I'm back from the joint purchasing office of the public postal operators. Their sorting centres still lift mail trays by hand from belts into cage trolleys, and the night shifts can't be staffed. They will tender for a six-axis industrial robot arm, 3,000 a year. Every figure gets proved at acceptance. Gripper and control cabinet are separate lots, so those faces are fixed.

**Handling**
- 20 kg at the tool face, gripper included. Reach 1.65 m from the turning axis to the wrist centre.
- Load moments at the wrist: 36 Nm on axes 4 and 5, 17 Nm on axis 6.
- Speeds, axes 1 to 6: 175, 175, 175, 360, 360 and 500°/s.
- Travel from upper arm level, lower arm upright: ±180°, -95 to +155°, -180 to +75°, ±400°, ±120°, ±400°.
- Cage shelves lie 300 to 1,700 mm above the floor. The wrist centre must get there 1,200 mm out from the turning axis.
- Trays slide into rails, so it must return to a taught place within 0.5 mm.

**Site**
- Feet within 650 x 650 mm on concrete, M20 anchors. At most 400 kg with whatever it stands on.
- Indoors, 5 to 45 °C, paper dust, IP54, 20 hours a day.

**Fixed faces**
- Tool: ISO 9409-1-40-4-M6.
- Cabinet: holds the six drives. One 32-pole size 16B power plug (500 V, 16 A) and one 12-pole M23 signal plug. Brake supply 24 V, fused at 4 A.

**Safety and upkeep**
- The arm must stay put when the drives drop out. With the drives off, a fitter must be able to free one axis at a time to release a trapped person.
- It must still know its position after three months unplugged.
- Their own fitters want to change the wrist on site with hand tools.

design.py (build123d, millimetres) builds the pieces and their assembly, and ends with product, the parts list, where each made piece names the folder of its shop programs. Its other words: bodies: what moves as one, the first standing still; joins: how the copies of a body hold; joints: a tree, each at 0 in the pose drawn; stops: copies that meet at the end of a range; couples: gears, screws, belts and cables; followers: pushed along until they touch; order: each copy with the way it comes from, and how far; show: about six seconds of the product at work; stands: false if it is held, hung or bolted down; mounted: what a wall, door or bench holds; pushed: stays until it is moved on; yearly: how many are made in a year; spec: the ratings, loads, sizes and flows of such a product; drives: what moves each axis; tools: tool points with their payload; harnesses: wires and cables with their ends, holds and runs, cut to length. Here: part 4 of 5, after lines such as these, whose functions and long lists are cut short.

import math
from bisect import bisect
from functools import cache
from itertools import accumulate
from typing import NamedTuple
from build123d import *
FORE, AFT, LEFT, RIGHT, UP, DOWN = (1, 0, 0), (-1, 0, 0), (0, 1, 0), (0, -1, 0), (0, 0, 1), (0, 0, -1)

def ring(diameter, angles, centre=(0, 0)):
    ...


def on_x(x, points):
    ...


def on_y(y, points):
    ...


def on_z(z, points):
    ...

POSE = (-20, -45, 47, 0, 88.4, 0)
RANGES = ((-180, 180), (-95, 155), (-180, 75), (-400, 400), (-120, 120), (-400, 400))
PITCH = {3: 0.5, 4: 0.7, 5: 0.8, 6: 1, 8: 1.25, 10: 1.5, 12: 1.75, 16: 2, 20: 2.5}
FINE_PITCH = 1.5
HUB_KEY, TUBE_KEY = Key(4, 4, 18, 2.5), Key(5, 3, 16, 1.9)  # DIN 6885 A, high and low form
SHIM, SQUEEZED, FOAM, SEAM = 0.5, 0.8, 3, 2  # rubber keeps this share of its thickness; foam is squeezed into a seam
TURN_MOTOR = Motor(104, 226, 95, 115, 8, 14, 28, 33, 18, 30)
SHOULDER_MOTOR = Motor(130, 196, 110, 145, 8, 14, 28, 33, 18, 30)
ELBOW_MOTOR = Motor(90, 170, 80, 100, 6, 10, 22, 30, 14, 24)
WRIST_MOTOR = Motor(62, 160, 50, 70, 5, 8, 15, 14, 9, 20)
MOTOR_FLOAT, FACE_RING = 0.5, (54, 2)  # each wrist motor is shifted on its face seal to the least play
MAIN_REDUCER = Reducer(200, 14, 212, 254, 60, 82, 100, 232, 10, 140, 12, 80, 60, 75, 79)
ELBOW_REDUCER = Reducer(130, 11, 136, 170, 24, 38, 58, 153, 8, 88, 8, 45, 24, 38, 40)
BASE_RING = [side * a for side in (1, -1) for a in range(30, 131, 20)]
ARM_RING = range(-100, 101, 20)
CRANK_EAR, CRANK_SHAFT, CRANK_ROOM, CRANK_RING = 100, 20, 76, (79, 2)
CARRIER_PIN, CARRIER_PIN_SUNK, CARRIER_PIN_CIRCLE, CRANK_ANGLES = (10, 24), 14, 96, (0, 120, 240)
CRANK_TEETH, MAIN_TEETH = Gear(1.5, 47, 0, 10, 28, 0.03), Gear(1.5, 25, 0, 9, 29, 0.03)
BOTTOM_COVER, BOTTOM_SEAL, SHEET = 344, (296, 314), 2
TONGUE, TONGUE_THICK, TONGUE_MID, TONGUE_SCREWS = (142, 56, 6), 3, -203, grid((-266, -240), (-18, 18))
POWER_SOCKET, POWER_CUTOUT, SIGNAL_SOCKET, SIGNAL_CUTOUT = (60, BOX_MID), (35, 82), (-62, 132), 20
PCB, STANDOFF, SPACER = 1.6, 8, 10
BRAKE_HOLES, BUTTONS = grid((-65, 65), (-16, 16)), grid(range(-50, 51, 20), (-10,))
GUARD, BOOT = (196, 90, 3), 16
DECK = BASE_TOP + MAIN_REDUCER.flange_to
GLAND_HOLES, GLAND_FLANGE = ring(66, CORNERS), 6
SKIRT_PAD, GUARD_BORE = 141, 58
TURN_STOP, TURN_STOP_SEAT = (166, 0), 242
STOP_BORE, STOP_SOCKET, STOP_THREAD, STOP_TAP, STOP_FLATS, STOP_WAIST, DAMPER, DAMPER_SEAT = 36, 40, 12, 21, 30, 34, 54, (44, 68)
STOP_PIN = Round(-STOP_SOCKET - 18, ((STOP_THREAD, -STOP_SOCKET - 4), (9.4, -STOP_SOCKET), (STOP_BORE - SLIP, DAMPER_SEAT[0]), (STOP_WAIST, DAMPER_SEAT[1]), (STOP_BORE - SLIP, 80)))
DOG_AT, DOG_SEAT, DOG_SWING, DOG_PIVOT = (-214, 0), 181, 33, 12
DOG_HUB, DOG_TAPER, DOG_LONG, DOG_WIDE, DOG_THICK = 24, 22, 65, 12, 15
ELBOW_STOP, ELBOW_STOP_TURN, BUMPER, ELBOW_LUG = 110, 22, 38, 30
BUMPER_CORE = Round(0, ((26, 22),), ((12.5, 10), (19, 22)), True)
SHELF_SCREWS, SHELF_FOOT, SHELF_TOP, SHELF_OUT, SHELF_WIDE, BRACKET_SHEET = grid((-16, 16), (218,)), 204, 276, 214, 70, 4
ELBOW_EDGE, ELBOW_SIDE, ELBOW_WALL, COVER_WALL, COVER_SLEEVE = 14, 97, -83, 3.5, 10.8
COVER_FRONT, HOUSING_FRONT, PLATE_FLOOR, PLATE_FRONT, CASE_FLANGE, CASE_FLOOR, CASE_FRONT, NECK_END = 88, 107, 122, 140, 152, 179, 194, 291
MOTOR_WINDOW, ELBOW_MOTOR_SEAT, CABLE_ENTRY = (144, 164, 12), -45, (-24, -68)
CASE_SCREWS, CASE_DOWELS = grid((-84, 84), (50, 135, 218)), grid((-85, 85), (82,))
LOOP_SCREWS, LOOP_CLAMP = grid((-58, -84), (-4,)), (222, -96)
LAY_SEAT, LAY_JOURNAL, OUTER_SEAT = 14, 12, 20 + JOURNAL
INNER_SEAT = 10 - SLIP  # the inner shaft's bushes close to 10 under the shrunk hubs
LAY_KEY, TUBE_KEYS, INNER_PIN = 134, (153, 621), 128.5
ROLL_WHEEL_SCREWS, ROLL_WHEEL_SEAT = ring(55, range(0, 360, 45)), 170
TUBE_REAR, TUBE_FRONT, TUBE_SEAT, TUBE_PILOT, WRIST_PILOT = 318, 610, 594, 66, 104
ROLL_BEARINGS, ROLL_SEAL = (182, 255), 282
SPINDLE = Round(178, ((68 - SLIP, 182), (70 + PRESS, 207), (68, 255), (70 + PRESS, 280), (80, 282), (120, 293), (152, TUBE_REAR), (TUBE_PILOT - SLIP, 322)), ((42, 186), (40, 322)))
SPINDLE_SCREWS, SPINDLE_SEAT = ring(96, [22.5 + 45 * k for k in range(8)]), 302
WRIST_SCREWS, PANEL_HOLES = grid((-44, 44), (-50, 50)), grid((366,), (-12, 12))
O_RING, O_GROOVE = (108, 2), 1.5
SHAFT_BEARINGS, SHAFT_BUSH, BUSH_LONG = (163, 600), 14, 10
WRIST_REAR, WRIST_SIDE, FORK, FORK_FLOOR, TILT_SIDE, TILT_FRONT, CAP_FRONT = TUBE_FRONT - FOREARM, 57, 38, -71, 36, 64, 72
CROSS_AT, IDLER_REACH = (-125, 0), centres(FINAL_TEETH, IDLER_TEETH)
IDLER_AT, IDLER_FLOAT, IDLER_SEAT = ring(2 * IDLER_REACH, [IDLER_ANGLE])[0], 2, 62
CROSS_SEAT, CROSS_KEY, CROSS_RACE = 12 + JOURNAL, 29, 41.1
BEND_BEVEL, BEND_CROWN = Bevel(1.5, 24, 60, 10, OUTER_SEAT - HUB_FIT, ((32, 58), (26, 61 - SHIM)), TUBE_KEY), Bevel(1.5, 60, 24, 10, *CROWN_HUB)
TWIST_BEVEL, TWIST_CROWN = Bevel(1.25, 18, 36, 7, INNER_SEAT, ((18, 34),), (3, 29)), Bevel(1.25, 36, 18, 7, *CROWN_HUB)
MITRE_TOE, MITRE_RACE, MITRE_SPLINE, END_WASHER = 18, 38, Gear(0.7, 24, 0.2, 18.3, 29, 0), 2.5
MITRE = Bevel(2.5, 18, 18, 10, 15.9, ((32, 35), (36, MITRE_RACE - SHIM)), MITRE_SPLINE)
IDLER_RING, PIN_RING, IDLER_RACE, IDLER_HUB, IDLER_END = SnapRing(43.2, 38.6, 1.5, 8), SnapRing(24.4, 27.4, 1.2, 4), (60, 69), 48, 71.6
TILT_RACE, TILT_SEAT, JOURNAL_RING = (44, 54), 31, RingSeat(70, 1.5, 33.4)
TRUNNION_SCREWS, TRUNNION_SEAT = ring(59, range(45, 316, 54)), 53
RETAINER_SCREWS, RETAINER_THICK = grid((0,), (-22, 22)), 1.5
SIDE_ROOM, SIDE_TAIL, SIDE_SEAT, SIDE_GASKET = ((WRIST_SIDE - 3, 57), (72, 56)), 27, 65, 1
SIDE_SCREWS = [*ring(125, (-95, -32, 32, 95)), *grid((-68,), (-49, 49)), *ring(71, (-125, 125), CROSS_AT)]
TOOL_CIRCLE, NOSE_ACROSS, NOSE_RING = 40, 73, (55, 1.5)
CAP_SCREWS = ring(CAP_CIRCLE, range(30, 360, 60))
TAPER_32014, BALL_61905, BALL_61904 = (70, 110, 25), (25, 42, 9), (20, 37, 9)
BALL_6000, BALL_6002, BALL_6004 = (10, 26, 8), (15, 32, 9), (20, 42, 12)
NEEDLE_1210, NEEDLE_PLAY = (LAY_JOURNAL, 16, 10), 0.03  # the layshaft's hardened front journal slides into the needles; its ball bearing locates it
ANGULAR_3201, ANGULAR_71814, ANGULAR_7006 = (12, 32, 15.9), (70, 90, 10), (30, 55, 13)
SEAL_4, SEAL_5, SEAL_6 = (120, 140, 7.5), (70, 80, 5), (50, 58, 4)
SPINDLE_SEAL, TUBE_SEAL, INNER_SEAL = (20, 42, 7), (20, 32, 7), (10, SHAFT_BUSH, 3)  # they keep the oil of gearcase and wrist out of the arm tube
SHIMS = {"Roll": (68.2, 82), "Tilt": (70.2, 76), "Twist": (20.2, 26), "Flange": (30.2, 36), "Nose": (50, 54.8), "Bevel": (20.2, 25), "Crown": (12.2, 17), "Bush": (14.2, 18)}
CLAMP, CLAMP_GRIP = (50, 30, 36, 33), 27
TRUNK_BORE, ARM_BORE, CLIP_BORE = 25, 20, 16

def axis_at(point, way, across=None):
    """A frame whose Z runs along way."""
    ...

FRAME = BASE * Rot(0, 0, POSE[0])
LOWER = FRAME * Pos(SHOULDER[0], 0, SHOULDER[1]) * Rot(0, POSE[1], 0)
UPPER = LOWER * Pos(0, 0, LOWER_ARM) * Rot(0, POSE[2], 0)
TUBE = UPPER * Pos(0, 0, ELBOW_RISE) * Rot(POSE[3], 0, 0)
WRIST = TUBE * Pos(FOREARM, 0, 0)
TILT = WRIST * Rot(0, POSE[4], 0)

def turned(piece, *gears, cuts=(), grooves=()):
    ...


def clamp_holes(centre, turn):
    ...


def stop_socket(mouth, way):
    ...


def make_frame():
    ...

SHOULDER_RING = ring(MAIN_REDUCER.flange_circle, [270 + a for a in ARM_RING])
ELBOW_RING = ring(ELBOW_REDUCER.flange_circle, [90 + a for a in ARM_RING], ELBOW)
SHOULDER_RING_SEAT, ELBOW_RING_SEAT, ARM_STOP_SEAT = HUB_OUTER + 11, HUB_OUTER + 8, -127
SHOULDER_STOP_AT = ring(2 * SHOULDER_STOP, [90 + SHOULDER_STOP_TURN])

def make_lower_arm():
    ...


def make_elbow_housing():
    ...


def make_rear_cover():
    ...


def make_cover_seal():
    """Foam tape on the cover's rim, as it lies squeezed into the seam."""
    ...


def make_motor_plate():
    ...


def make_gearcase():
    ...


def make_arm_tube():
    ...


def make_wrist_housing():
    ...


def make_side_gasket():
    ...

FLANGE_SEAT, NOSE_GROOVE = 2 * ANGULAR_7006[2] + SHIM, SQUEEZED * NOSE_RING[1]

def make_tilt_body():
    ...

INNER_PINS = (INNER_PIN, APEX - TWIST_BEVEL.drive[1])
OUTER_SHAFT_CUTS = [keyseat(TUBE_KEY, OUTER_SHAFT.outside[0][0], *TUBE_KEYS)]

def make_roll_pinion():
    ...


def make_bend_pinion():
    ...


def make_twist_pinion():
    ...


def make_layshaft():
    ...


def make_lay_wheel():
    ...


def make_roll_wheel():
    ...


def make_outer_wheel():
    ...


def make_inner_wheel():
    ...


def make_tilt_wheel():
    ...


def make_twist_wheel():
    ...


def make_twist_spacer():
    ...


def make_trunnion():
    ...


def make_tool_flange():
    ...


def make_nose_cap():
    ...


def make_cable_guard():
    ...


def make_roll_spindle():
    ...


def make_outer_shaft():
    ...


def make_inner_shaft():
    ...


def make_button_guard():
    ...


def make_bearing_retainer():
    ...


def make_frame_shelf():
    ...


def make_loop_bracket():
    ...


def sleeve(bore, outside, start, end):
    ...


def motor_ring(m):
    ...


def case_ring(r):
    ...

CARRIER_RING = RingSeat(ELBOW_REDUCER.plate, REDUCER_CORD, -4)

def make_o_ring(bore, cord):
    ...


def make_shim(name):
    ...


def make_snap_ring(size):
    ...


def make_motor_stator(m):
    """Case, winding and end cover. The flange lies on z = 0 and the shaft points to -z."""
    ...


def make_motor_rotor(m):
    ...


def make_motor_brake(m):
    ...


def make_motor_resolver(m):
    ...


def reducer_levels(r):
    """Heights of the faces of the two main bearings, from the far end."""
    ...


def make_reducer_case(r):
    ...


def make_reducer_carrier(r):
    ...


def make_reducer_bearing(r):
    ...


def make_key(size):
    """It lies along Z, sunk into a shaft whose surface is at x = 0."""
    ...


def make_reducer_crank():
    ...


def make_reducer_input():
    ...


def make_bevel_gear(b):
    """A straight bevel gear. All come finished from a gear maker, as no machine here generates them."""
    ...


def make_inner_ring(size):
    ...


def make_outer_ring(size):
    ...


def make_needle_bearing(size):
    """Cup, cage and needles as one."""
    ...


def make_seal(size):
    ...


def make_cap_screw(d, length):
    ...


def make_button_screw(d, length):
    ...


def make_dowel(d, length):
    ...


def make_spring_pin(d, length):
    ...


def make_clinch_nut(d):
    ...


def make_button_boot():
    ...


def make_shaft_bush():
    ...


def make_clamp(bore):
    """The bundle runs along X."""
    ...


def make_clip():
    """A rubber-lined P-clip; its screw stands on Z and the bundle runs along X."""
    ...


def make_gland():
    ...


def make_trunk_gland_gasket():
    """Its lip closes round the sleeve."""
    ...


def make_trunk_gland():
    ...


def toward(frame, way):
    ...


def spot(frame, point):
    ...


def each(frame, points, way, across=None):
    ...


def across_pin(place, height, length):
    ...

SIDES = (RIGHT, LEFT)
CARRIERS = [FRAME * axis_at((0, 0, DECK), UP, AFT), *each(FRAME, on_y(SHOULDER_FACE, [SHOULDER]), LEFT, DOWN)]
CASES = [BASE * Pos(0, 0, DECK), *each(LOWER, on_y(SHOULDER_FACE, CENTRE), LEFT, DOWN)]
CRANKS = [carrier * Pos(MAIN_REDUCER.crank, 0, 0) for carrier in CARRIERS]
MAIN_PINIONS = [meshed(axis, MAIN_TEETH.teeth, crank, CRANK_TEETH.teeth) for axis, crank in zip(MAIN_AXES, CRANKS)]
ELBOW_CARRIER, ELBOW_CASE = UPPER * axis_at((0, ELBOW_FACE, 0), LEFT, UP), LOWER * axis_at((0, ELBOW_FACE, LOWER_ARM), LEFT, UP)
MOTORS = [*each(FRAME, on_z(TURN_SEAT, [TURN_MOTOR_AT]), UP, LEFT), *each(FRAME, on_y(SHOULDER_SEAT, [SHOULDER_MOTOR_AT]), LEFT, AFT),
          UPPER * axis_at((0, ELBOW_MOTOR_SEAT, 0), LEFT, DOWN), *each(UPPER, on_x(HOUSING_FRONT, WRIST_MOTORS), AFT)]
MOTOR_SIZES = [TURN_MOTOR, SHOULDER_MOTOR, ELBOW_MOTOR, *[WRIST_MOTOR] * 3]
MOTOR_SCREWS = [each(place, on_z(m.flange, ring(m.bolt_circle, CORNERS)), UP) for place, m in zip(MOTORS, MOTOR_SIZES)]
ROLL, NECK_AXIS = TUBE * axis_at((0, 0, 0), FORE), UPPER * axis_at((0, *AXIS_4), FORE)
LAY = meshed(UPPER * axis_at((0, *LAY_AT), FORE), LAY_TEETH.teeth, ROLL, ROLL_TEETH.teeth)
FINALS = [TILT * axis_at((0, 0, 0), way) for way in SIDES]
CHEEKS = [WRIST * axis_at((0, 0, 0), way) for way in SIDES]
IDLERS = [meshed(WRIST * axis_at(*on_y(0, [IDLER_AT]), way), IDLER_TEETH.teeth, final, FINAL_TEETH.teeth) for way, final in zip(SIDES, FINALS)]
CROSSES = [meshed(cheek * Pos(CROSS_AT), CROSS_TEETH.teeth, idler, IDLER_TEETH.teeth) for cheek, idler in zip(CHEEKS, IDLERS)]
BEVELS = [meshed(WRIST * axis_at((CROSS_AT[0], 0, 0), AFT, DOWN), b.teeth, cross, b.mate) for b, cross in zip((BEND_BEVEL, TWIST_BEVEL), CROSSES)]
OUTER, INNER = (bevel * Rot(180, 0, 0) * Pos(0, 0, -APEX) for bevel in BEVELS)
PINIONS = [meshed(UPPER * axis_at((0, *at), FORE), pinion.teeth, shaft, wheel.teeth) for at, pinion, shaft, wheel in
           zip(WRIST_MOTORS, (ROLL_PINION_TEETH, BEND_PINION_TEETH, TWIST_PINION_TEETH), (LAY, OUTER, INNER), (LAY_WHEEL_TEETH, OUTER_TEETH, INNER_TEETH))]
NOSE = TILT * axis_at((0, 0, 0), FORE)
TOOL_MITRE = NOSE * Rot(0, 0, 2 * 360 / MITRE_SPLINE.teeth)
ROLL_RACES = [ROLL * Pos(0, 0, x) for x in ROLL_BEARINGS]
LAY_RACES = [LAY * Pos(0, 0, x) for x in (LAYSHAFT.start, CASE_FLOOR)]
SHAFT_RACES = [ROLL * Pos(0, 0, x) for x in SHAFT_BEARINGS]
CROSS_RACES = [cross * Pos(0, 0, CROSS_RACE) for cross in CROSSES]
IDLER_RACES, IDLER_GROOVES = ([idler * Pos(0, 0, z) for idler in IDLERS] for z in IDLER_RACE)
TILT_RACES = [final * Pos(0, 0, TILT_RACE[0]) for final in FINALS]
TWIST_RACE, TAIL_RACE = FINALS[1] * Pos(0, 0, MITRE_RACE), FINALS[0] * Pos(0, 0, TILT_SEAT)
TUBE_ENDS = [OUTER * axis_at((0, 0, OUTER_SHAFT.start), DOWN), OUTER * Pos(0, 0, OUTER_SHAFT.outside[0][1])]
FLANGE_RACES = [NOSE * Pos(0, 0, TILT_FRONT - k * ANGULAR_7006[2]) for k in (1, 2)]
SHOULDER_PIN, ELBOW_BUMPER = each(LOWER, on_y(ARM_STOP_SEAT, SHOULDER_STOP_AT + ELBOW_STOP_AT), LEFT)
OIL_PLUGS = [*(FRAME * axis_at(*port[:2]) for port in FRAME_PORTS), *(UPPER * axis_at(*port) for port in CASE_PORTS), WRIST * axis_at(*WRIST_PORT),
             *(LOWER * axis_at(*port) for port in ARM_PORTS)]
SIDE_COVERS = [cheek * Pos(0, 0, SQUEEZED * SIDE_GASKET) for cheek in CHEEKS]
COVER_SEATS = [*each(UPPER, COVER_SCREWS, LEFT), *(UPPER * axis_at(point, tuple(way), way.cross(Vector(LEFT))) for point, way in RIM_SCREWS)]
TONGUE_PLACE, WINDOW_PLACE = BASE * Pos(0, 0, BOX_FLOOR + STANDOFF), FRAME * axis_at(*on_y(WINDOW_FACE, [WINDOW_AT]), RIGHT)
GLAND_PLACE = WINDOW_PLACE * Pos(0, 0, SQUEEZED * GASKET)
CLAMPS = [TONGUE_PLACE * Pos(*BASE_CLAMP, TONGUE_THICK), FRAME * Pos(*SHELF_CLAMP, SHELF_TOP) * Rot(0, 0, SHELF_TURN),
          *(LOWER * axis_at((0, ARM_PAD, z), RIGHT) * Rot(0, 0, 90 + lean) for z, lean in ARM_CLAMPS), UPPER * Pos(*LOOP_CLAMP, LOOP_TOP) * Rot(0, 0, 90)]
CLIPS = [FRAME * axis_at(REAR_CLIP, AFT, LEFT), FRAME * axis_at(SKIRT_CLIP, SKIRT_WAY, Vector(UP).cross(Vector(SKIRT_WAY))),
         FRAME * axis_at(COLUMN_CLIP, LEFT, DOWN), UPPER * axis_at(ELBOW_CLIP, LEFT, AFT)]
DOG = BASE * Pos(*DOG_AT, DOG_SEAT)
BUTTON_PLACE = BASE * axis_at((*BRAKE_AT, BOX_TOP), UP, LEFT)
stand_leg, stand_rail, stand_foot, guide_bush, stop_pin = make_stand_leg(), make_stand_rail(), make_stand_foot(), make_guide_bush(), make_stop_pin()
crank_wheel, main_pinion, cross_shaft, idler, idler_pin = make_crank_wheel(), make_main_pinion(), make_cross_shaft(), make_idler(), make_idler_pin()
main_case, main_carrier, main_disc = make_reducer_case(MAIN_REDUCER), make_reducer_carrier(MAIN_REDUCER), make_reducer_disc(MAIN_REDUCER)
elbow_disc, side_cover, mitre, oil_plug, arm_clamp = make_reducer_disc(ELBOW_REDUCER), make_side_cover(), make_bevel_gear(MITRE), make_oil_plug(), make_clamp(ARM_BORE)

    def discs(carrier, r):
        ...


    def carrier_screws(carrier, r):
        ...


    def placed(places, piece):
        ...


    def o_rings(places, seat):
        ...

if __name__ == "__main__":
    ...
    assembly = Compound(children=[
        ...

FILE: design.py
        *placed(each(BUTTON_PLACE, on_z(-SHEET - SPACER - PCB, BRAKE_HOLES), DOWN), make_button_screw(3, 6)),  # Board screw
        *placed(each(BUTTON_PLACE, on_z(0, BUTTONS), UP), make_button_boot()),  # Button boot
        BUTTON_PLACE * make_button_guard(),  # Button guard-1
        *placed(each(BUTTON_PLACE, on_z(GUARD[2], BRAKE_HOLES), UP), make_button_screw(3, 10)),  # Guard screw

        *placed(CASES, main_case),  # Main reducer case
        *o_rings(CASES, case_ring(MAIN_REDUCER)),  # Main reducer O-ring
        *placed(CARRIERS, main_carrier),  # Main reducer carrier
        *placed([c * Pos(0, 0, z) for c in CARRIERS for z in reducer_levels(MAIN_REDUCER)[::2]], make_reducer_bearing(MAIN_REDUCER)),  # Main reducer bearing
        *placed([place for c in CARRIERS for place in discs(c, MAIN_REDUCER)], main_disc),  # Main reducer disc
        *placed(CRANKS, make_reducer_crank()),  # Main reducer crank
        *placed(each(CASES[0], on_z(-MAIN_REDUCER.flange_from, ring(MAIN_REDUCER.flange_circle, BASE_RING)), UP), make_cap_screw(10, 40)),  # Base ring screw
        *placed([place for c in CARRIERS for place in carrier_screws(c, MAIN_REDUCER)], make_cap_screw(12, 100)),  # Carrier screw
        *placed([crank * Pos(0, 0, -O_GROOVE / 2) for crank in CRANKS], make_o_ring(*CRANK_RING)),  # Crank O-ring
        *placed(CRANKS, crank_wheel),  # Crank wheel
        *placed([crank * Pos(0, 0, CRANK_TEETH.end) for crank in CRANKS], sleeve(8.4, 28, 0, 3)),  # Crank washer
        *placed([crank * Pos(0, 0, CRANK_TEETH.end + 3) for crank in CRANKS], make_cap_screw(8, 16)),  # Crank screw
        *placed(MAIN_PINIONS, main_pinion),  # Main pinion
        FRAME * make_frame(),  # Frame-1
        FRAME * make_cable_guard(),  # Cable guard-1
        *placed([FRAME * axis_at((*TURN_STOP, TURN_STOP_SEAT), DOWN), SHOULDER_PIN], stop_pin),  # Stop pin
        MOTORS[0] * make_motor_stator(TURN_MOTOR),  # Turn motor stator-1
        MOTORS[0] * make_motor_rotor(TURN_MOTOR),  # Turn motor rotor-1
        MOTORS[0] * make_motor_brake(TURN_MOTOR),  # Turn motor brake-1
        MOTORS[0] * make_motor_resolver(TURN_MOTOR),  # Turn motor resolver-1
        MOTORS[1] * make_motor_stator(SHOULDER_MOTOR),  # Shoulder motor stator-1
        MOTORS[1] * make_motor_rotor(SHOULDER_MOTOR),  # Shoulder motor rotor-1
        MOTORS[1] * make_motor_brake(SHOULDER_MOTOR),  # Shoulder motor brake-1
        MOTORS[1] * make_motor_resolver(SHOULDER_MOTOR),  # Shoulder motor resolver-1
        *o_rings(MOTORS[:1], motor_ring(TURN_MOTOR)),  # Turn motor O-ring
        *o_rings(MOTORS[1:2], motor_ring(SHOULDER_MOTOR)),  # Shoulder motor O-ring
        *placed(MOTOR_SCREWS[0] + MOTOR_SCREWS[1], make_cap_screw(8, 25)),  # Main motor screw
        FRAME * make_frame_shelf(),  # Frame shelf-1
        WINDOW_PLACE * make_trunk_gland_gasket(),  # Trunk gland gasket-1
        GLAND_PLACE * make_trunk_gland(),  # Trunk gland-1
        *placed(each(GLAND_PLACE, on_z(GLAND_FLANGE, GLAND_HOLES), UP), make_cap_screw(5, 16)),  # Gland screw

        LOWER * make_lower_arm(),  # Lower arm-1
        *placed(each(LOWER, on_y(SHOULDER_RING_SEAT, SHOULDER_RING), RIGHT), make_cap_screw(10, 50)),  # Shoulder ring screw
        *placed(each(LOWER, on_y(ELBOW_RING_SEAT, ELBOW_RING), RIGHT), make_cap_screw(8, 35)),  # Elbow ring screw
        SHOULDER_PIN * sleeve(STOP_WAIST - 1, DAMPER, *DAMPER_SEAT),  # Shoulder damper-1
        ELBOW_BUMPER * turned(BUMPER_CORE),  # Elbow damper core-1
        ELBOW_BUMPER * sleeve(BUMPER_CORE.outside[0][0], BUMPER, 1, BUMPER_CORE.outside[0][1]),  # Elbow damper-1
        ELBOW_BUMPER * Pos(0, 0, BUMPER_CORE.inside[0][1]) * make_cap_screw(12, 30),  # Damper screw-1
        *o_rings([ELBOW_CASE], case_ring(ELBOW_REDUCER)),  # Elbow case O-ring
        *o_rings([ELBOW_CARRIER], CARRIER_RING),  # Elbow carrier O-ring
        ELBOW_CASE * make_reducer_case(ELBOW_REDUCER),  # Elbow reducer case-1
        ELBOW_CARRIER * make_reducer_carrier(ELBOW_REDUCER),  # Elbow reducer carrier-1
        *placed([ELBOW_CARRIER * Pos(0, 0, z) for z in reducer_levels(ELBOW_REDUCER)[::2]], make_reducer_bearing(ELBOW_REDUCER)),  # Elbow reducer bearing
        *placed(discs(ELBOW_CARRIER, ELBOW_REDUCER), elbow_disc),  # Elbow reducer disc
        ELBOW_CARRIER * make_reducer_input(),  # Elbow reducer input-1
        *placed(carrier_screws(ELBOW_CARRIER, ELBOW_REDUCER), make_cap_screw(8, 60)),  # Elbow carrier screw
        *placed(each(ELBOW_CARRIER, on_z(CARRIER_PIN_SUNK, ring(CARRIER_PIN_CIRCLE, CRANK_ANGLES)), DOWN), make_spring_pin(*CARRIER_PIN)),  # Carrier pin
        UPPER * make_elbow_housing(),  # Elbow housing-1
        MOTORS[2] * make_motor_stator(ELBOW_MOTOR),  # Elbow motor stator-1
        MOTORS[2] * make_motor_rotor(ELBOW_MOTOR),  # Elbow motor rotor-1
        MOTORS[2] * make_motor_brake(ELBOW_MOTOR),  # Elbow motor brake-1
        MOTORS[2] * make_motor_resolver(ELBOW_MOTOR),  # Elbow motor resolver-1
        *o_rings(MOTORS[2:3], motor_ring(ELBOW_MOTOR)),  # Elbow motor O-ring
        *placed(MOTOR_SCREWS[2], make_cap_screw(6, 20)),  # Elbow motor screw
        UPPER * make_rear_cover(),  # Rear cover-1
        UPPER * make_cover_seal(),  # Cover seal-1
        *placed(COVER_SEATS, sleeve(6.4, COVER_SLEEVE + 0.2, -COVER_WALL, 0)),  # Cover sleeve
        *placed(COVER_SEATS, make_button_screw(6, 16)),  # Cover screw
        UPPER * make_loop_bracket(),  # Loop bracket-1
        UPPER * axis_at((HOUSING_FRONT, *CABLE_ENTRY), FORE) * make_gland(),  # Cable gland-1

        UPPER * make_motor_plate(),  # Motor plate-1
        UPPER * make_gearcase(),  # Gearcase-1
        *placed(each(UPPER, on_x(HOUSING_FRONT - 9, CASE_DOWELS), FORE), make_dowel(6, 50)),  # Gearcase dowel
        *placed(each(UPPER, on_x(CASE_FLANGE, CASE_SCREWS), FORE), make_cap_screw(8, 60)),  # Gearcase screw
        *placed(MOTORS[3:], make_motor_stator(WRIST_MOTOR)),  # Wrist motor stator
        *placed(MOTORS[3:], make_motor_rotor(WRIST_MOTOR)),  # Wrist motor rotor
        *placed(MOTORS[3:], make_motor_brake(WRIST_MOTOR)),  # Wrist motor brake
        *placed(MOTORS[3:], make_motor_resolver(WRIST_MOTOR)),  # Wrist motor resolver
        *placed([place * Pos(0, 0, -O_GROOVE / 2) for place in MOTORS[3:]], make_o_ring(*FACE_RING)),  # Wrist motor O-ring
        *placed(sum(MOTOR_SCREWS[3:], []), make_cap_screw(5, 16)),  # Wrist motor screw
        PINIONS[0] * make_roll_pinion(),  # Roll pinion-1
        PINIONS[1] * make_bend_pinion(),  # Bend pinion-1
        PINIONS[2] * make_twist_pinion(),  # Twist pinion-1
        LAY * make_layshaft(),  # Layshaft-1
        LAY * make_lay_wheel(),  # Lay wheel-1
        *placed([LAY * Pos(LAY_SEAT / 2, 0, LAY_KEY), *(cross * Pos(CROSS_SEAT / 2, 0, CROSS_KEY) for cross in CROSSES)], make_key(HUB_KEY)),  # Hub key
        LAY_RACES[0] * make_inner_ring(BALL_6000),  # Lay bearing inner-1
        LAY_RACES[0] * make_outer_ring(BALL_6000),  # Lay bearing outer-1
        LAY_RACES[1] * make_needle_bearing(NEEDLE_1210),  # Lay needle bearing-1
        ROLL_RACES[0] * Pos(0, 0, -SHIM) * make_shim("Roll"),  # Roll shim-1
        ROLL * make_roll_wheel(),  # Roll wheel-1
        *placed(each(ROLL, on_z(ROLL_WHEEL_SEAT, ROLL_WHEEL_SCREWS), DOWN), make_cap_screw(6, 20)),  # Roll wheel screw
        ROLL * make_roll_spindle(),  # Roll spindle-1
        *placed(ROLL_RACES, make_inner_ring(TAPER_32014)),  # Roll bearing inner
        *placed(ROLL_RACES, make_outer_ring(TAPER_32014)),  # Roll bearing outer
        NECK_AXIS * Pos(0, 0, ROLL_SEAL) * make_seal(SEAL_4),  # Roll seal-1
        *placed(each(ROLL, on_z(SPINDLE_SEAT, SPINDLE_SCREWS), DOWN), make_cap_screw(8, 30)),  # Spindle screw
        TUBE * make_arm_tube(),  # Arm tube-1
        OUTER * make_outer_shaft(),  # Outer shaft-1
        OUTER * make_outer_wheel(),  # Outer wheel-1
        *placed([OUTER * Pos(place) for place in OUTER_SHAFT_CUTS[0].places], make_key(TUBE_KEY)),  # Tube key
        ROLL * Pos(0, 0, SPINDLE.inside[0][1] - SPINDLE_SEAL[2]) * make_seal(SPINDLE_SEAL),  # Spindle seal-1
        ROLL * axis_at((0, 0, SHAFT_BEARINGS[1] - 0.5), DOWN) * make_seal(TUBE_SEAL),  # Tube seal-1
        *placed([end * axis_at((0, 0, -BUSH_LONG), DOWN) for end in TUBE_ENDS], make_seal((INNER_SEAT, *INNER_SEAL[1:]))),  # Inner seal
        SHAFT_RACES[1] * Pos(0, 0, BALL_61904[2]) * make_shim("Bevel"),  # Bevel shim-1
        *placed(TUBE_ENDS, make_shim("Bush")),  # Bush shim
        *placed(SHAFT_RACES, make_inner_ring(BALL_61904)),  # Shaft bearing inner
        *placed(SHAFT_RACES, make_outer_ring(BALL_61904)),  # Shaft bearing outer
        *placed([end * Pos(0, 0, SHIM) for end in TUBE_ENDS], make_shaft_bush()),  # Shaft bush
        INNER * make_inner_shaft(),  # Inner shaft-1
        INNER * make_inner_wheel(),  # Inner wheel-1
        *placed([across_pin(INNER, z, 18) for z in INNER_PINS], make_spring_pin(3, 18)),  # Shaft pin
        BEVELS[0] * make_bevel_gear(BEND_BEVEL),  # Bend bevel pinion-1
        BEVELS[1] * make_bevel_gear(TWIST_BEVEL),  # Twist bevel pinion-1

        *placed([ROLL * Pos(0, 0, x) for x in (TUBE_REAR + O_GROOVE / 2, TUBE_FRONT - O_GROOVE / 2)], make_o_ring(*O_RING)),  # Tube O-ring
        WRIST * make_wrist_housing(),  # Wrist housing-1
        *placed(each(TUBE, on_x(TUBE_SEAT, WRIST_SCREWS), AFT), make_cap_screw(8, 30)),  # Wrist screw
        CROSSES[0] * make_bevel_gear(BEND_CROWN),  # Bend bevel wheel-1
        CROSSES[1] * make_bevel_gear(TWIST_CROWN),  # Twist bevel wheel-1
        *placed(CROSSES, cross_shaft),  # Cross shaft
        *placed(CROSS_RACES, make_inner_ring(ANGULAR_3201)),  # Cross bearing inner
        *placed(CROSS_RACES, make_outer_ring(ANGULAR_3201)),  # Cross bearing outer
        *placed([race * Pos(0, 0, -SHIM) for race in CROSS_RACES], make_shim("Crown")),  # Crown shim
        *placed([cheek * Pos(*CROSS_AT, WRIST_SIDE) for cheek in CHEEKS], make_bearing_retainer()),  # Bearing retainer
        *placed([cheek * Pos(CROSS_AT[0], z, WRIST_SIDE + RETAINER_THICK) for cheek in CHEEKS for _, z in RETAINER_SCREWS], make_button_screw(4, 10)),  # Retainer screw
        *placed(IDLERS, idler_pin),  # Idler pin
        *placed([place * Pos(0, 0, IDLER_SEAT) for place in IDLERS], make_cap_screw(10, 25)),  # Idler screw
        *placed(IDLERS, idler),  # Idler
        *placed(IDLER_RACES, make_inner_ring(BALL_61905)),  # Idler bearing inner
        *placed(IDLER_RACES, make_outer_ring(BALL_61905)),  # Idler bearing outer
        *placed(IDLER_GROOVES, make_snap_ring(IDLER_RING)),  # Idler snap ring
        *placed(IDLER_GROOVES, make_snap_ring(PIN_RING)),  # Pin snap ring
        *placed([cheek * Pos(0, 0, WRIST_SIDE) for cheek in CHEEKS], make_side_gasket()),  # Side gasket
        *placed(SIDE_COVERS, side_cover),  # Side cover
        *placed([place for cover in SIDE_COVERS for place in each(cover, on_z(SIDE_SEAT, SIDE_SCREWS), UP)], make_cap_screw(4, 16)),  # Side cover screw
        *placed(TILT_RACES, make_inner_ring(ANGULAR_71814)),  # Tilt bearing inner
        *placed(TILT_RACES, make_outer_ring(ANGULAR_71814)),  # Tilt bearing outer
        *placed([cheek * axis_at((0, 0, FORK + SEAL_5[2]), DOWN) for cheek in CHEEKS], make_seal(SEAL_5)),  # Tilt seal
        *placed([final * Pos(0, 0, TILT_RACE[1]) for final in FINALS], make_shim("Tilt")),  # Tilt shim
        *o_rings(FINALS, JOURNAL_RING),  # Journal O-ring
        NOSE * Pos(0, 0, TILT_FRONT - NOSE_GROOVE / 2) * make_o_ring(*NOSE_RING),  # Nose O-ring-1
        TILT * make_tilt_body(),  # Tilt body-1
        FINALS[0] * make_tilt_wheel(),  # Tilt wheel-1
        FINALS[1] * make_trunnion(),  # Trunnion-1
        *placed([place for final in FINALS for place in each(final, on_z(TRUNNION_SEAT, TRUNNION_SCREWS), UP)], make_cap_screw(5, 30)),  # Trunnion screw

        FINALS[1] * make_twist_wheel(),  # Twist wheel-1
        TWIST_RACE * make_inner_ring(BALL_6004),  # Twist bearing inner-1
        TWIST_RACE * make_outer_ring(BALL_6004),  # Twist bearing outer-1
        FINALS[1] * make_twist_spacer(),  # Twist spacer-1
        TAIL_RACE * make_inner_ring(BALL_6002),  # Tail bearing inner-1
        TAIL_RACE * make_outer_ring(BALL_6002),  # Tail bearing outer-1
        TAIL_RACE * Pos(0, 0, BALL_6002[2]) * sleeve(6.4, 20, 0, END_WASHER),  # Tail washer-1
        TAIL_RACE * Pos(0, 0, BALL_6002[2] + END_WASHER) * make_cap_screw(6, 16),  # Tail screw-1
        FINALS[1] * Pos(0, 0, MITRE.hub[-1][1]) * make_shim("Twist"),  # Twist shim-1
        NOSE * Pos(0, 0, MITRE.hub[-1][1]) * make_shim("Flange"),  # Flange shim-1
        NOSE * Pos(0, 0, TILT_FRONT - FLANGE_SEAT) * make_shim("Nose"),  # Nose shim-1
        *placed([FINALS[1], TOOL_MITRE], mitre),  # Mitre gear
        NOSE * Pos(0, 0, MITRE_TOE - END_WASHER) * sleeve(8.4, 24, 0, END_WASHER),  # Flange washer-1
        NOSE * axis_at((0, 0, MITRE_TOE - END_WASHER), DOWN) * make_button_screw(8, 16),  # Flange screw-1
        NOSE * make_tool_flange(),  # Tool flange-1
        *placed(FLANGE_RACES, make_inner_ring(ANGULAR_7006)),  # Flange bearing inner
        *placed(FLANGE_RACES, make_outer_ring(ANGULAR_7006)),  # Flange bearing outer
        NOSE * make_nose_cap(),  # Nose cap-1
        NOSE * Pos(0, 0, CAP_FRONT - SEAL_6[2]) * make_seal(SEAL_6),  # Flange seal-1
        *placed(each(NOSE, on_z(CAP_FRONT, CAP_SCREWS), UP), make_cap_screw(3, 16)),  # Nose screw

        *placed(OIL_PLUGS, oil_plug),  # Oil plug
        CLAMPS[0] * make_clamp(TRUNK_BORE),  # Trunk clamp-1
        *placed(CLAMPS[1:], arm_clamp),  # Arm clamp
        *placed([place for clamp in CLAMPS for place in each(clamp, on_z(CLAMP_GRIP, clamp_holes((0, 0), 0)), UP)], make_cap_screw(6, 35)),  # Clamp screw
        *placed([place for k, thick in ((0, TONGUE_THICK), (1, BRACKET_SHEET), (4, BRACKET_SHEET)) for place in each(CLAMPS[k], on_z(-thick, clamp_holes((0, 0), 0)), DOWN)], make_clinch_nut(6)),  # Clamp nut
        *placed(each(FRAME, on_y(-SKIRT_PAD - BRACKET_SHEET, SHELF_SCREWS), RIGHT) + each(UPPER, on_x(HOUSING_FRONT + BRACKET_SHEET, LOOP_SCREWS), FORE), make_cap_screw(6, 16)),  # Bracket screw
        *placed(CLIPS, make_clip()),  # Cable clip
        *placed([clip * Pos(0, 0, 2) for clip in CLIPS], make_button_screw(6, 12)),  # Clip screw
    ])


# ======== Pieces, bodies and joints

WHITE, BLACK, STEEL, DARK = "#e2e0d8 paint", "black paint", "steel", "blackened steel"
IRON, ALLOY, GEAR_STEEL, TOUGH_STEEL = "ductile iron", "aluminium A356", "case-hardening steel 16MnCr5", "alloy steel 42CrMo4"
MOTOR_PARTS, REDUCER_PARTS = ("stator", "rotor", "brake", "resolver"), ("case", "carrier", "bearing", "disc")
MOTOR_COPIES = [("Turn", 1), ("Shoulder", 1), ("Elbow", 1), ("Wrist", 1), ("Wrist", 2), ("Wrist", 3)]


def copies(piece, first, last=None):
    return [f"{piece}-{k}" for k in range(first, (last or first) + 1)]


def made(material, finish, *names):
    return {name: {"folder": name.lower().replace(" ", "_"), "material": material, "finish": finish} for name in names}


def unit(name, grams, material="alloy steel 42CrMo4", finish=STEEL, threads=()):
    return {"bought": name, "grams": grams, "material": material, "finish": finish, **({"threads": list(threads)} if threads else {})}


def thread(male, d, start, end, at=(0, 0), pitch=None):
    return {"male": male, "d": d, "pitch": pitch or PITCH[d], "from": [*at, start], "to": [*at, end]}


def motor_pieces(joint, name, grams):
    looks = (("aluminium A380", WHITE), ("steel C45", STEEL), ("steel C45", DARK), ("copper", "copper"))
    return {f"{joint} motor {part}": unit(f"AC servo motor 400 V {name}, with 24 V brake, resolver and PTC", g, *look) for part, g, look in zip(MOTOR_PARTS, grams, looks)}


def reducer_pieces(size, name, r, grams):
    tapped = [thread(False, r.flange_screw, -r.flange_to, -r.flange_from, at) for at in ring(r.flange_circle, ARM_RING)]
    return {f"{size} reducer {part}": unit(name, g, finish=look, threads=tapped if part == "case" else ())
            for part, g, look in zip(REDUCER_PARTS, grams, (WHITE, WHITE, STEEL, STEEL))}


def bearing_pieces(piece, name, grams):
    return {f"{piece} bearing {part}": unit(name, round(share * grams), "bearing steel 100Cr6") for part, share in (("inner", 0.4), ("outer", 0.6))}


def motor(axis, parts=MOTOR_PARTS):
    joint, k = MOTOR_COPIES[axis - 1]
    return [f"{joint} motor {part}-{k}" for part in parts]


def motor_case(*axes):
    return [copy for axis in axes for copy in motor(axis, ("stator", "brake", "resolver", "O-ring"))]


def rotor(axis):
    return motor(axis, ("rotor",))[0]


def carrier(size, k):
    return [f"{size} reducer carrier-{k}", *copies(f"{size} reducer disc", 2 * k - 1, 2 * k)]


def reducer_case(size, k):
    return [f"{size} reducer case-{k}", *copies(f"{size} reducer bearing", 2 * k - 1, 2 * k)]


def races(piece, k):
    return [f"{piece} bearing inner-{k}", f"{piece} bearing outer-{k}"]


MAIN_NAME, ELBOW_NAME = "sealed hollow cycloidal reducer 79:1, 1225 Nm, with main bearings", "two-stage cycloidal reducer 141:1, 412 Nm, with main bearings and seal"
PIECES = {
    **made("mild steel S235", "#d9dacd paint", "Stand top", "Stand leg", "Stand rail", "Stand foot"),
    **made(IRON, WHITE, "Base", "Frame", "Lower arm", "Arm tube", "Wrist housing", "Tilt body"),
    **made(ALLOY, WHITE, "Elbow housing", "Motor plate", "Gearcase", "Side cover"),
    **made("PC-ABS V0", "#e2e0d8 plastic", "Rear cover"),
    **made(GEAR_STEEL, STEEL, "Crank wheel", "Main pinion", "Roll pinion", "Bend pinion", "Twist pinion", "Layshaft", "Lay wheel", "Roll wheel",
           "Outer wheel", "Inner wheel", "Cross shaft", "Idler", "Tilt wheel", "Twist wheel"),
    **made(TOUGH_STEEL, STEEL, "Trunnion", "Idler pin", "Twist spacer", "Outer shaft", "Inner shaft"),
    **made(TOUGH_STEEL, WHITE, "Roll spindle"),
    **made(TOUGH_STEEL, DARK, "Tool flange", "Guide bush"),
    **made(TOUGH_STEEL, "zinc steel", "Stop pin"),
    **made("steel C45", "zinc steel", "Stop dog"),
    **made("aluminium 6061-T6", WHITE, "Nose cap"),
    **made("aluminium 6061-T6", "aluminium", "Cable guard"),
    **made("steel DC01", BLACK, "Connector box", "Button guard"),
    **made("structural steel S355", WHITE, "Frame shelf", "Loop bracket"),
    **made("steel DC01", "zinc steel", "Bottom cover", "Bearing retainer", "Trunk tongue"),
    **made("rubber NBR", "black rubber", "Box gasket", "Side gasket"),
    **made("FR4", "green plastic", "Measurement board", "Brake board"),
    **motor_pieces("Turn", "2 kW, 6.4 Nm at 3000 rpm, to 4500 rpm", (5400, 1900, 1000, 200)),
    **motor_pieces("Shoulder", "2.5 kW, 10 Nm at 2400 rpm, to 4500 rpm", (7000, 2600, 1500, 200)),
    **motor_pieces("Elbow", "1.5 kW, 4.8 Nm at 3000 rpm, to 4500 rpm", (3200, 1200, 650, 150)),
    **motor_pieces("Wrist", "0.45 kW, 1.4 Nm at 3000 rpm, to 5000 rpm", (1300, 450, 300, 100)),
    **reducer_pieces("Main", MAIN_NAME, MAIN_REDUCER, (5200, 9000, 1000, 2000)),
    **reducer_pieces("Elbow", ELBOW_NAME, ELBOW_REDUCER, (1800, 2300, 250, 550)),
    "Main reducer crank": unit(MAIN_NAME, 400, threads=[thread(False, 8, CRANK_TEETH.end - 0.5, 10)]),
    "Elbow reducer input": unit(ELBOW_NAME, 180),
    **{f"Bend bevel {part}": unit(f"interchangeable bevel gear m1.5 24:60, {part}, checked against a master gear", g, GEAR_STEEL) for part, g in (("pinion", 90), ("wheel", 370))},
    **{f"Twist bevel {part}": unit(f"interchangeable bevel gear m1.25 18:36, {part}, checked against a master gear", g, GEAR_STEEL) for part, g in (("pinion", 30), ("wheel", 140))},
    "Mitre gear": unit("lapped mitre gear m2.5 z18, splined bore", 130, GEAR_STEEL),
    **bearing_pieces("Roll", "tapered roller bearing 32014 X, 70x110x25", 840),
    **bearing_pieces("Lay", "BEARING 6000", 19),
    "Lay needle bearing": unit("drawn-cup needle bearing HK 1210, 12x16x10", 5, "bearing steel 100Cr6"),
    **bearing_pieces("Idler", "ball bearing 61905 C3, 25x42x9", 42),
    **{f"{name} snap ring": {**unit(f"snap ring {size}", g, "spring steel", DARK), "flexible": True}
       for name, size, g in (("Idler", "SB 42 for bores", 3.1), ("Pin", "SW 25 for shafts", 1.1))},
    **bearing_pieces("Shaft", "ball bearing 61904-2RS, 20x37x9", 38),
    **bearing_pieces("Twist", "BEARING 6004", 69),
    **bearing_pieces("Tail", "BEARING 6002", 30),
    **bearing_pieces("Cross", "double-row angular-contact bearing 3201, 12x32x15.9", 58),
    **bearing_pieces("Tilt", "angular-contact bearing 71814, 70x90x10", 135),
    **bearing_pieces("Flange", "angular-contact bearing 7006, 30x55x13, matched for preload", 115),
    **{name: unit("radial shaft seal {}x{}x{} FKM".format(*size), g, "rubber FKM", "black rubber")
       for name, size, g in (("Roll seal", SEAL_4, 60), ("Tilt seal", SEAL_5, 12), ("Flange seal", SEAL_6, 6),
                             ("Spindle seal", SPINDLE_SEAL, 15), ("Tube seal", TUBE_SEAL, 8), ("Inner seal", INNER_SEAL, 0.5))},
    **{f"{name} O-ring": {"bought": "ORING {:g}x{:g}".format(*size), "material": "rubber NBR"} for name, size in {
        "Tube": O_RING, "Crank": CRANK_RING, "Wrist motor": FACE_RING, "Journal": JOURNAL_RING.size, "Nose": NOSE_RING,
        "Main reducer": case_ring(MAIN_REDUCER).size, "Elbow case": case_ring(ELBOW_REDUCER).size, "Elbow carrier": CARRIER_RING.size,
        **{f"{joint} motor": motor_ring(m).size for (joint, _), m in zip(MOTOR_COPIES, MOTOR_SIZES[:3])}}.items()},
    **{f"{name} shim": unit(f"laminated shim {bore}x{outside}x{SHIM}", round(0.0062 * SHIM * (outside ** 2 - bore ** 2), 1), "stainless steel 304")
       for name, (bore, outside) in SHIMS.items()},
    "Bottom seal": unit("self-adhesive closed-cell EPDM foam tape 9x3", 4, "foam", "black rubber"),
    "Cover seal": unit("self-adhesive closed-cell EPDM foam tape 3.5x3", 2, "foam", "#b4b4ae plastic"),
    "Button boot": unit("self-adhesive silicone button boot 16x2", 0.15, "silicone", "black rubber"),
    "Shoulder damper": unit("polyurethane damper ring 33x54x24", 40, "TPU", "black rubber"),
    **{name: unit("polyurethane buffer 38x22, bonded to a steel core for M12", *rest)
       for name, *rest in (("Elbow damper", 15, "TPU", "black rubber"), ("Elbow damper core", 55, "steel C45", "zinc steel"))},
    **{name: unit(f"coiled spring pin ISO 8748 {size}", g, "spring steel", DARK)
       for name, size, g in (("Shaft pin", "3x18", 0.7), ("Carrier pin", "10x24", 10))},
    "Shaft bush": unit("flanged sintered bronze bush 10x14x10", 7, "sintered bronze", "bronze"),
    "Dog screw": unit("shoulder screw ISO 7379 12x16, M10", 40, finish=DARK, threads=[thread(True, 10, 0, -16)]),
    **{name: unit("polyurethane buffer 30x18, bonded to a steel stud M8", *rest)
       for name, *rest in (("Dog buffer", 14, "TPU", "#d8d2b8 plastic"), ("Dog buffer stud", 7, "steel C45", "zinc steel", [thread(True, 8, 0, -10)]))},
    "Cover sleeve": unit("knurled compression limiter 6.4x11x3.5", 1.9, "brass C360", "brass"),
    **{name: unit("parallel key DIN 6885 A {}x{}x{}".format(*size), 2, "steel C45") for name, size in (("Hub key", HUB_KEY), ("Tube key", TUBE_KEY))},
    **{f"{name} washer": unit(f"shaft end washer {size}", g, "steel C45") for name, size, g in (("Crank", "8.4x28x3", 13), ("Flange", "8.4x24x2.5", 8), ("Tail", "6.4x20x2.5", 5.5))},
    **{name: unit(f"split flange cable gland IP67 with strain relief and gasket, bore {TRUNK_BORE}", *rest)
       for name, *rest in (("Trunk gland", 35, "PA6", "black plastic"), ("Trunk gland gasket", 3, "rubber NBR", "black rubber"))},
    "Oil plug": unit("screw plug DIN 908 M12x1.5 with captive sealing ring", 14, "steel C45", "zinc steel", [thread(True, 12, 0, -12, pitch=FINE_PITCH)]),
    "Trunk clamp": unit(f"split clamp DIN 3015 group 3, bore {TRUNK_BORE}", 35, "PP", "black plastic"),
    "Arm clamp": unit(f"split clamp DIN 3015 group 3 with insert, bore {ARM_BORE}", 38, "PP", "black plastic"),
    "Cable clip": unit(f"rubber-lined P-clip DIN 3016, {CLIP_BORE} mm", 12, "steel DC01", "zinc steel"),
    "Cable gland": unit("split cable gland M25x1.5", 30, "PA6", "black plastic", [thread(True, 25, 0, -12, pitch=FINE_PITCH)]),
    **{f"Power {part}": unit("heavy-duty connector 16B, 32 poles 500 V 16 A, with latch", g, "aluminium A380", "#8d8f8c paint") for part, g in (("socket", 220), ("hood", 280))},
    "Signal socket": unit("M23 panel socket, 12 poles, M20x1.5", 55, "brass C360", "nickel", [thread(True, SIGNAL_CUTOUT, 0, -12, pitch=FINE_PITCH)]),
    "Signal socket nut": unit("lock nut M20x1.5", 6, "brass C360", "nickel", [thread(False, SIGNAL_CUTOUT, 4, 0, pitch=FINE_PITCH)]),
    "Battery": unit("lithium battery pack 3.6 V 2.6 Ah with fuse, lugs and lead", 30, "ABS", "#30508c plastic"),
    "Board spacer": unit("hexagon spacer M3x10, tapped through", 2, "brass C360", "brass", [thread(False, 3, SPACER, 0)]),
    **{name: {"bought": size} for name, size in {
        "Foot washer": "ISO7089 M16", "Standoff": "STANDOFF M3x8", "Socket clinch nut": "CLINCH M4", "Clamp nut": "CLINCH M6",
        "Tongue standoff": "STANDOFF M4x8", "Tongue screw": "ISO7380 M4x10", "Gland screw": "ISO4762 M5x16",
        "Gearcase dowel": "ISO2338 6x50", "Earth screw": "ISO7380 M6x10", "Earth stud": "STUD M4x10", "Earth nut": "ISO10511 M4",
        "Bottom screw": "ISO7380 M6x12", "Clip screw": "ISO7380 M6x12", "Board screw": "ISO7380 M3x6", "Guard screw": "ISO7380 M3x10", "Retainer screw": "ISO7380 M4x10",
        "Box screw": "ISO4762 M6x16", "Socket screw": "ISO4762 M4x10", "Base ring screw": "ISO4762 M10x40", "Main motor screw": "ISO4762 M8x25",
        "Clamp screw": "ISO4762 M6x35", "Bracket screw": "ISO4762 M6x16", "Side cover screw": "ISO4762 M4x16"}.items()},
    **{name: {"bought": size, "finish": DARK} for name, size in {
        "Foot screw": "ISO4762 M16x60", "Carrier screw": "ISO4762 M12x100", "Crank screw": "ISO4762 M8x16", "Shoulder ring screw": "ISO4762 M10x50",
        "Elbow ring screw": "ISO4762 M8x35", "Elbow carrier screw": "ISO4762 M8x60", "Elbow motor screw": "ISO4762 M6x20", "Cover screw": "ISO7380 M6x16",
        "Gearcase screw": "ISO4762 M8x60", "Wrist motor screw": "ISO4762 M5x16", "Roll wheel screw": "ISO4762 M6x20", "Spindle screw": "ISO4762 M8x30",
        "Wrist screw": "ISO4762 M8x30", "Idler screw": "ISO4762 M10x25", "Tail screw": "ISO4762 M6x16", "Flange screw": "ISO7380 M8x16",
        "Trunnion screw": "ISO4762 M5x30", "Nose screw": "ISO4762 M3x16", "Damper screw": "ISO4762 M12x30"}.items()},
}
PIECES["Stop pin"]["threads"] = [thread(True, STOP_THREAD, STOP_PIN.outside[0][1], STOP_PIN.start)]
for link, (_, tap) in (("Frame", stop_socket((*TURN_STOP, TURN_STOP_SEAT), DOWN)), ("Lower arm", stop_socket(*on_y(ARM_STOP_SEAT, SHOULDER_STOP_AT), LEFT))):
    PIECES[link]["threads"] = [{**thread(False, STOP_THREAD, 0, 0), "from": tap.places[0], "to": tuple(Vector(tap.places[0]) - Vector(tap.way) * STOP_TAP)}]

BODIES = {
    "base": ["Base-1"],
    "stop dog": ["Stop dog-1"],
    "frame": ["Frame-1", "Cable guard-1", "Stop pin-1", "Frame shelf-1", "Arm clamp-1", *carrier("Main", 1), *carrier("Main", 2), *copies("Carrier screw", 1, 18),
              *motor_case(1, 2), *copies("Main motor screw", 1, 8), *copies("Oil plug", 1, 6), *copies("Clamp screw", 3, 4), *copies("Clamp nut", 3, 4),
              *copies("Bracket screw", 1, 2), *copies("Cable clip", 1, 3), *copies("Clip screw", 1, 3), *copies("Crank O-ring", 1, 2),
              "Trunk gland-1", "Trunk gland gasket-1", *copies("Gland screw", 1, 4)],
    "lower arm": ["Lower arm-1", *reducer_case("Main", 2), *reducer_case("Elbow", 1), "Stop pin-2", "Shoulder damper-1", "Elbow damper-1", "Elbow damper core-1",
                  "Damper screw-1", "Main reducer O-ring-2", "Elbow case O-ring-1", *copies("Oil plug", 10, 11), "Earth screw-2",
                  *copies("Shoulder ring screw", 1, 11), *copies("Elbow ring screw", 1, 11), *copies("Arm clamp", 2, 3), *copies("Clamp screw", 5, 8)],
    "elbow": ["Elbow housing-1", "Rear cover-1", "Motor plate-1", "Gearcase-1", "Loop bracket-1", "Cable gland-1", "Arm clamp-4", "Roll seal-1", *carrier("Elbow", 1),
              *copies("Elbow carrier screw", 1, 9), *motor_case(3, 4, 5, 6), *copies("Elbow motor screw", 1, 4), *copies("Wrist motor screw", 1, 12),
              *copies("Cover sleeve", 1, 6), *copies("Cover screw", 1, 6), *copies("Gearcase dowel", 1, 2), *copies("Gearcase screw", 1, 6), "Lay bearing outer-1", "Lay needle bearing-1",
              *copies("Roll bearing outer", 1, 2), *copies("Oil plug", 7, 8), *copies("Clamp screw", 9, 10), *copies("Clamp nut", 5, 6), *copies("Bracket screw", 3, 4),
              "Cable clip-4", "Clip screw-4", "Cover seal-1", "Elbow carrier O-ring-1", *copies("Carrier pin", 1, 3)],
    "tube": ["Arm tube-1", "Roll spindle-1", "Roll wheel-1", "Wrist housing-1", "Roll shim-1", "Oil plug-9", "Spindle seal-1", "Tube seal-1", *copies("Roll wheel screw", 1, 8),
             *copies("Spindle screw", 1, 8), *copies("Wrist screw", 1, 4), *copies("Retainer screw", 1, 4), *copies("Side cover screw", 1, 16),
             *(copy for piece in ("Roll bearing inner", "Shaft bearing outer", "Cross bearing outer", "Bearing retainer", "Idler pin", "Idler bearing inner", "Pin snap ring",
                                  "Idler screw", "Side cover", "Side gasket", "Tilt bearing outer", "Tilt seal", "Tube O-ring") for copy in copies(piece, 1, 2))],
    "tilt": ["Tilt body-1", "Tilt wheel-1", "Trunnion-1", "Nose cap-1", "Flange seal-1", *copies("Trunnion screw", 1, 12), *copies("Nose screw", 1, 6),
             *copies("Tilt bearing inner", 1, 2), *copies("Flange bearing outer", 1, 2), *copies("Tilt shim", 1, 2), *copies("Journal O-ring", 1, 2),
             "Twist bearing outer-1", "Tail bearing outer-1", "Nose shim-1", "Nose O-ring-1"],
    "flange": ["Tool flange-1", "Mitre gear-2", "Flange washer-1", "Flange screw-1", "Flange shim-1", *copies("Flange bearing inner", 1, 2)],
    **{f"crank {k}": [f"{piece}-{k}" for piece in ("Main reducer crank", "Crank wheel", "Crank washer", "Crank screw")] for k in (1, 2)},
    **{f"rotor {axis}": [rotor(axis), pinion] for axis, pinion in
       enumerate(("Main pinion-1", "Main pinion-2", "Elbow reducer input-1", "Roll pinion-1", "Bend pinion-1", "Twist pinion-1"), 1)},
    "layshaft": ["Layshaft-1", "Lay wheel-1", "Hub key-1", "Lay bearing inner-1"],
    "outer shaft": ["Outer shaft-1", "Outer wheel-1", "Bend bevel pinion-1", "Bevel shim-1",
                    *(copy for piece in ("Tube key", "Shaft bearing inner", "Shaft bush", "Bush shim", "Inner seal") for copy in copies(piece, 1, 2))],
    "inner shaft": ["Inner shaft-1", "Inner wheel-1", "Twist bevel pinion-1", *copies("Shaft pin", 1, 2)],
    **{f"{train.lower()} cross shaft": [f"Cross shaft-{k}", f"{train} bevel wheel-1", f"Hub key-{k + 1}", f"Crown shim-{k}", f"Cross bearing inner-{k}"]
       for k, train in ((1, "Bend"), (2, "Twist"))},
    **{f"{train} idler": [f"Idler-{k}", f"Idler bearing outer-{k}", f"Idler snap ring-{k}"] for k, train in ((1, "bend"), (2, "twist"))},
    "twist wheel": ["Twist wheel-1", "Mitre gear-1", "Twist shim-1", "Twist spacer-1", "Twist bearing inner-1", "Tail bearing inner-1", "Tail washer-1", "Tail screw-1"],
}

# Each of the outer shaft's bearings is pressed on from its own end, with the shaft's other end on the anvil.
SEATED = {  # each bearing with the pieces that its inner and its outer ring are pressed into
    "Roll": [("Roll spindle-1", "Gearcase-1")] * 2, "Lay": [("Layshaft-1", "Motor plate-1")],
    "Shaft": [("Outer shaft-1", "Roll wheel-1"), ("Outer shaft-1", "Arm tube-1")], "Cross": [(f"Cross shaft-{k}", "Wrist housing-1") for k in (1, 2)],
    "Idler": [(f"Idler pin-{k}", f"Idler-{k}") for k in (1, 2)], "Tilt": [("Tilt wheel-1", "Wrist housing-1"), ("Trunnion-1", "Wrist housing-1")],
    "Twist": [("Twist wheel-1", "Trunnion-1")], "Tail": [("Twist wheel-1", "Tilt wheel-1")], "Flange": [("Tool flange-1", "Tilt body-1")] * 2}
# Dowels (m6), the rubber rims of the shaft seals and the clinched shanks are drawn at the size of their holes
PRESSED = {
    "Connector box-1": [*copies("Standoff", 1, 6), *copies("Tongue standoff", 1, 4), *copies("Socket clinch nut", 1, 4), "Earth stud-1"], "Trunk tongue-1": copies("Clamp nut", 1, 2),
    "Frame shelf-1": copies("Clamp nut", 3, 4), "Loop bracket-1": copies("Clamp nut", 5, 6), "Frame-1": ["Cable guard-1"], "Stop pin-2": ["Shoulder damper-1"],
    "Gearcase-1": ["Roll seal-1", "Lay needle bearing-1", *copies("Gearcase dowel", 1, 2)], "Elbow housing-1": copies("Carrier pin", 1, 3), "Roll spindle-1": ["Spindle seal-1"], "Arm tube-1": ["Tube seal-1"],
    "Inner shaft-1": copies("Shaft pin", 1, 2), "Wrist housing-1": copies("Tilt seal", 1, 2), "Nose cap-1": ["Flange seal-1"], "Rear cover-1": copies("Cover sleeve", 1, 6),
    # Keyed hubs, warmed to 150 C, slide onto their chilled shafts; the fit alone holds three times the peak torque.
    "Layshaft-1": ["Lay wheel-1"], "Cross shaft-1": ["Bend bevel wheel-1"], "Cross shaft-2": ["Twist bevel wheel-1"],
    "Outer shaft-1": ["Outer wheel-1", "Bend bevel pinion-1", *copies("Shaft bush", 1, 2), *copies("Inner seal", 1, 2)],
    # Shrink fits: the pinions, chilled in liquid nitrogen, slide into shaft ends warmed to 100 C, and no force passes through the motors
    **{rotor(axis): BODIES[f"rotor {axis}"][1:] for axis in range(1, 7)}}
# Screws take thread locker, which also seals those that end in oil; earth screws stay bare. Flange sealant closes the joint
# of motor plate and gearcase. Neither is listed as a join
JOINS = [
    *([f"Stand leg-{k}", other, "weld"] for k in range(1, 5) for other in  # MIG fillets
      ("Stand top-1", f"Stand foot-{k}", *(f"Stand rail-{rail + level}" for rail in (k, (k + 2) % 4 + 1) for level in (0, 4)))),
    *([rail, "Stand top-1", "weld"] for rail in copies("Stand rail", 1, 4)),
    ["Bottom seal-1", "Bottom cover-1", "glue"], ["Cover seal-1", "Rear cover-1", "glue"], *([boot, "Connector box-1", "glue"] for boot in copies("Button boot", 1, 6)),
    *([f"{name} snap ring-{k}", f"{host}-{k}", "snap"] for name, host in (("Idler", "Idler"), ("Pin", "Idler pin")) for k in (1, 2)),
    *([copy, host, "press"] for host, pressed in PRESSED.items() for copy in pressed),
    *([race, host, "press"] for piece, seats in SEATED.items() for k, hosts in enumerate(seats, 1) for race, host in zip(races(piece, k), hosts)),
]


def hinge(name, on, moves, place, height=0, way=UP):
    return {"name": name, "type": "hinge", "on": on, "moves": moves, "at": spot(place, Vector(way) * height), "axis": toward(place, way)}


def gearing(follows, drive, ratio, follower, driver, **more):
    return {"follows": follows, "drive": drive, "ratio": ratio, "between": [follower, driver], **more}


LINKS = ["base", "frame", "lower arm", "elbow", "tube", "tilt", "flange"]
AXES = [(FRAME, DECK - 50, UP), (LOWER, 0, LEFT), (UPPER, 0, LEFT), (TUBE, ROLL_BEARINGS[1], FORE), (TILT, 0, LEFT), (TILT, TILT_FRONT, FORE)]
JOINTS = [
    *({**hinge(f"axis {k + 1}", LINKS[k], LINKS[k + 1], *AXES[k]), "range": [end - POSE[k] for end in RANGES[k]]} for k in range(6)),
    *(hinge(name, on, name, place, height) for name, on, place, height in [
        *((f"crank {k + 1}", "frame", CRANKS[k], 0) for k in range(2)),
        *((f"rotor {k + 1}", "frame" if k < 2 else "elbow", MOTORS[k], 0) for k in range(6)),
        ("layshaft", "elbow", LAY, LAY_KEY), ("outer shaft", "tube", OUTER, TUBE_REAR), ("inner shaft", "tube", INNER, TUBE_REAR),
        *((f"{train} {shaft}", "tube", WRIST * axis_at(*on_y(0, [at]), LEFT), way[1] * WRIST_SIDE) for train, way in zip(("bend", "twist"), SIDES)
          for shaft, at in (("cross shaft", CROSS_AT), ("idler", IDLER_AT))),
        ("twist wheel", "tilt", FINALS[1], WRIST_SIDE)]),
    {**hinge("stop dog", "base", "stop dog", DOG, DOG_THICK / 2), "range": [-DOG_SWING, DOG_SWING]},
]
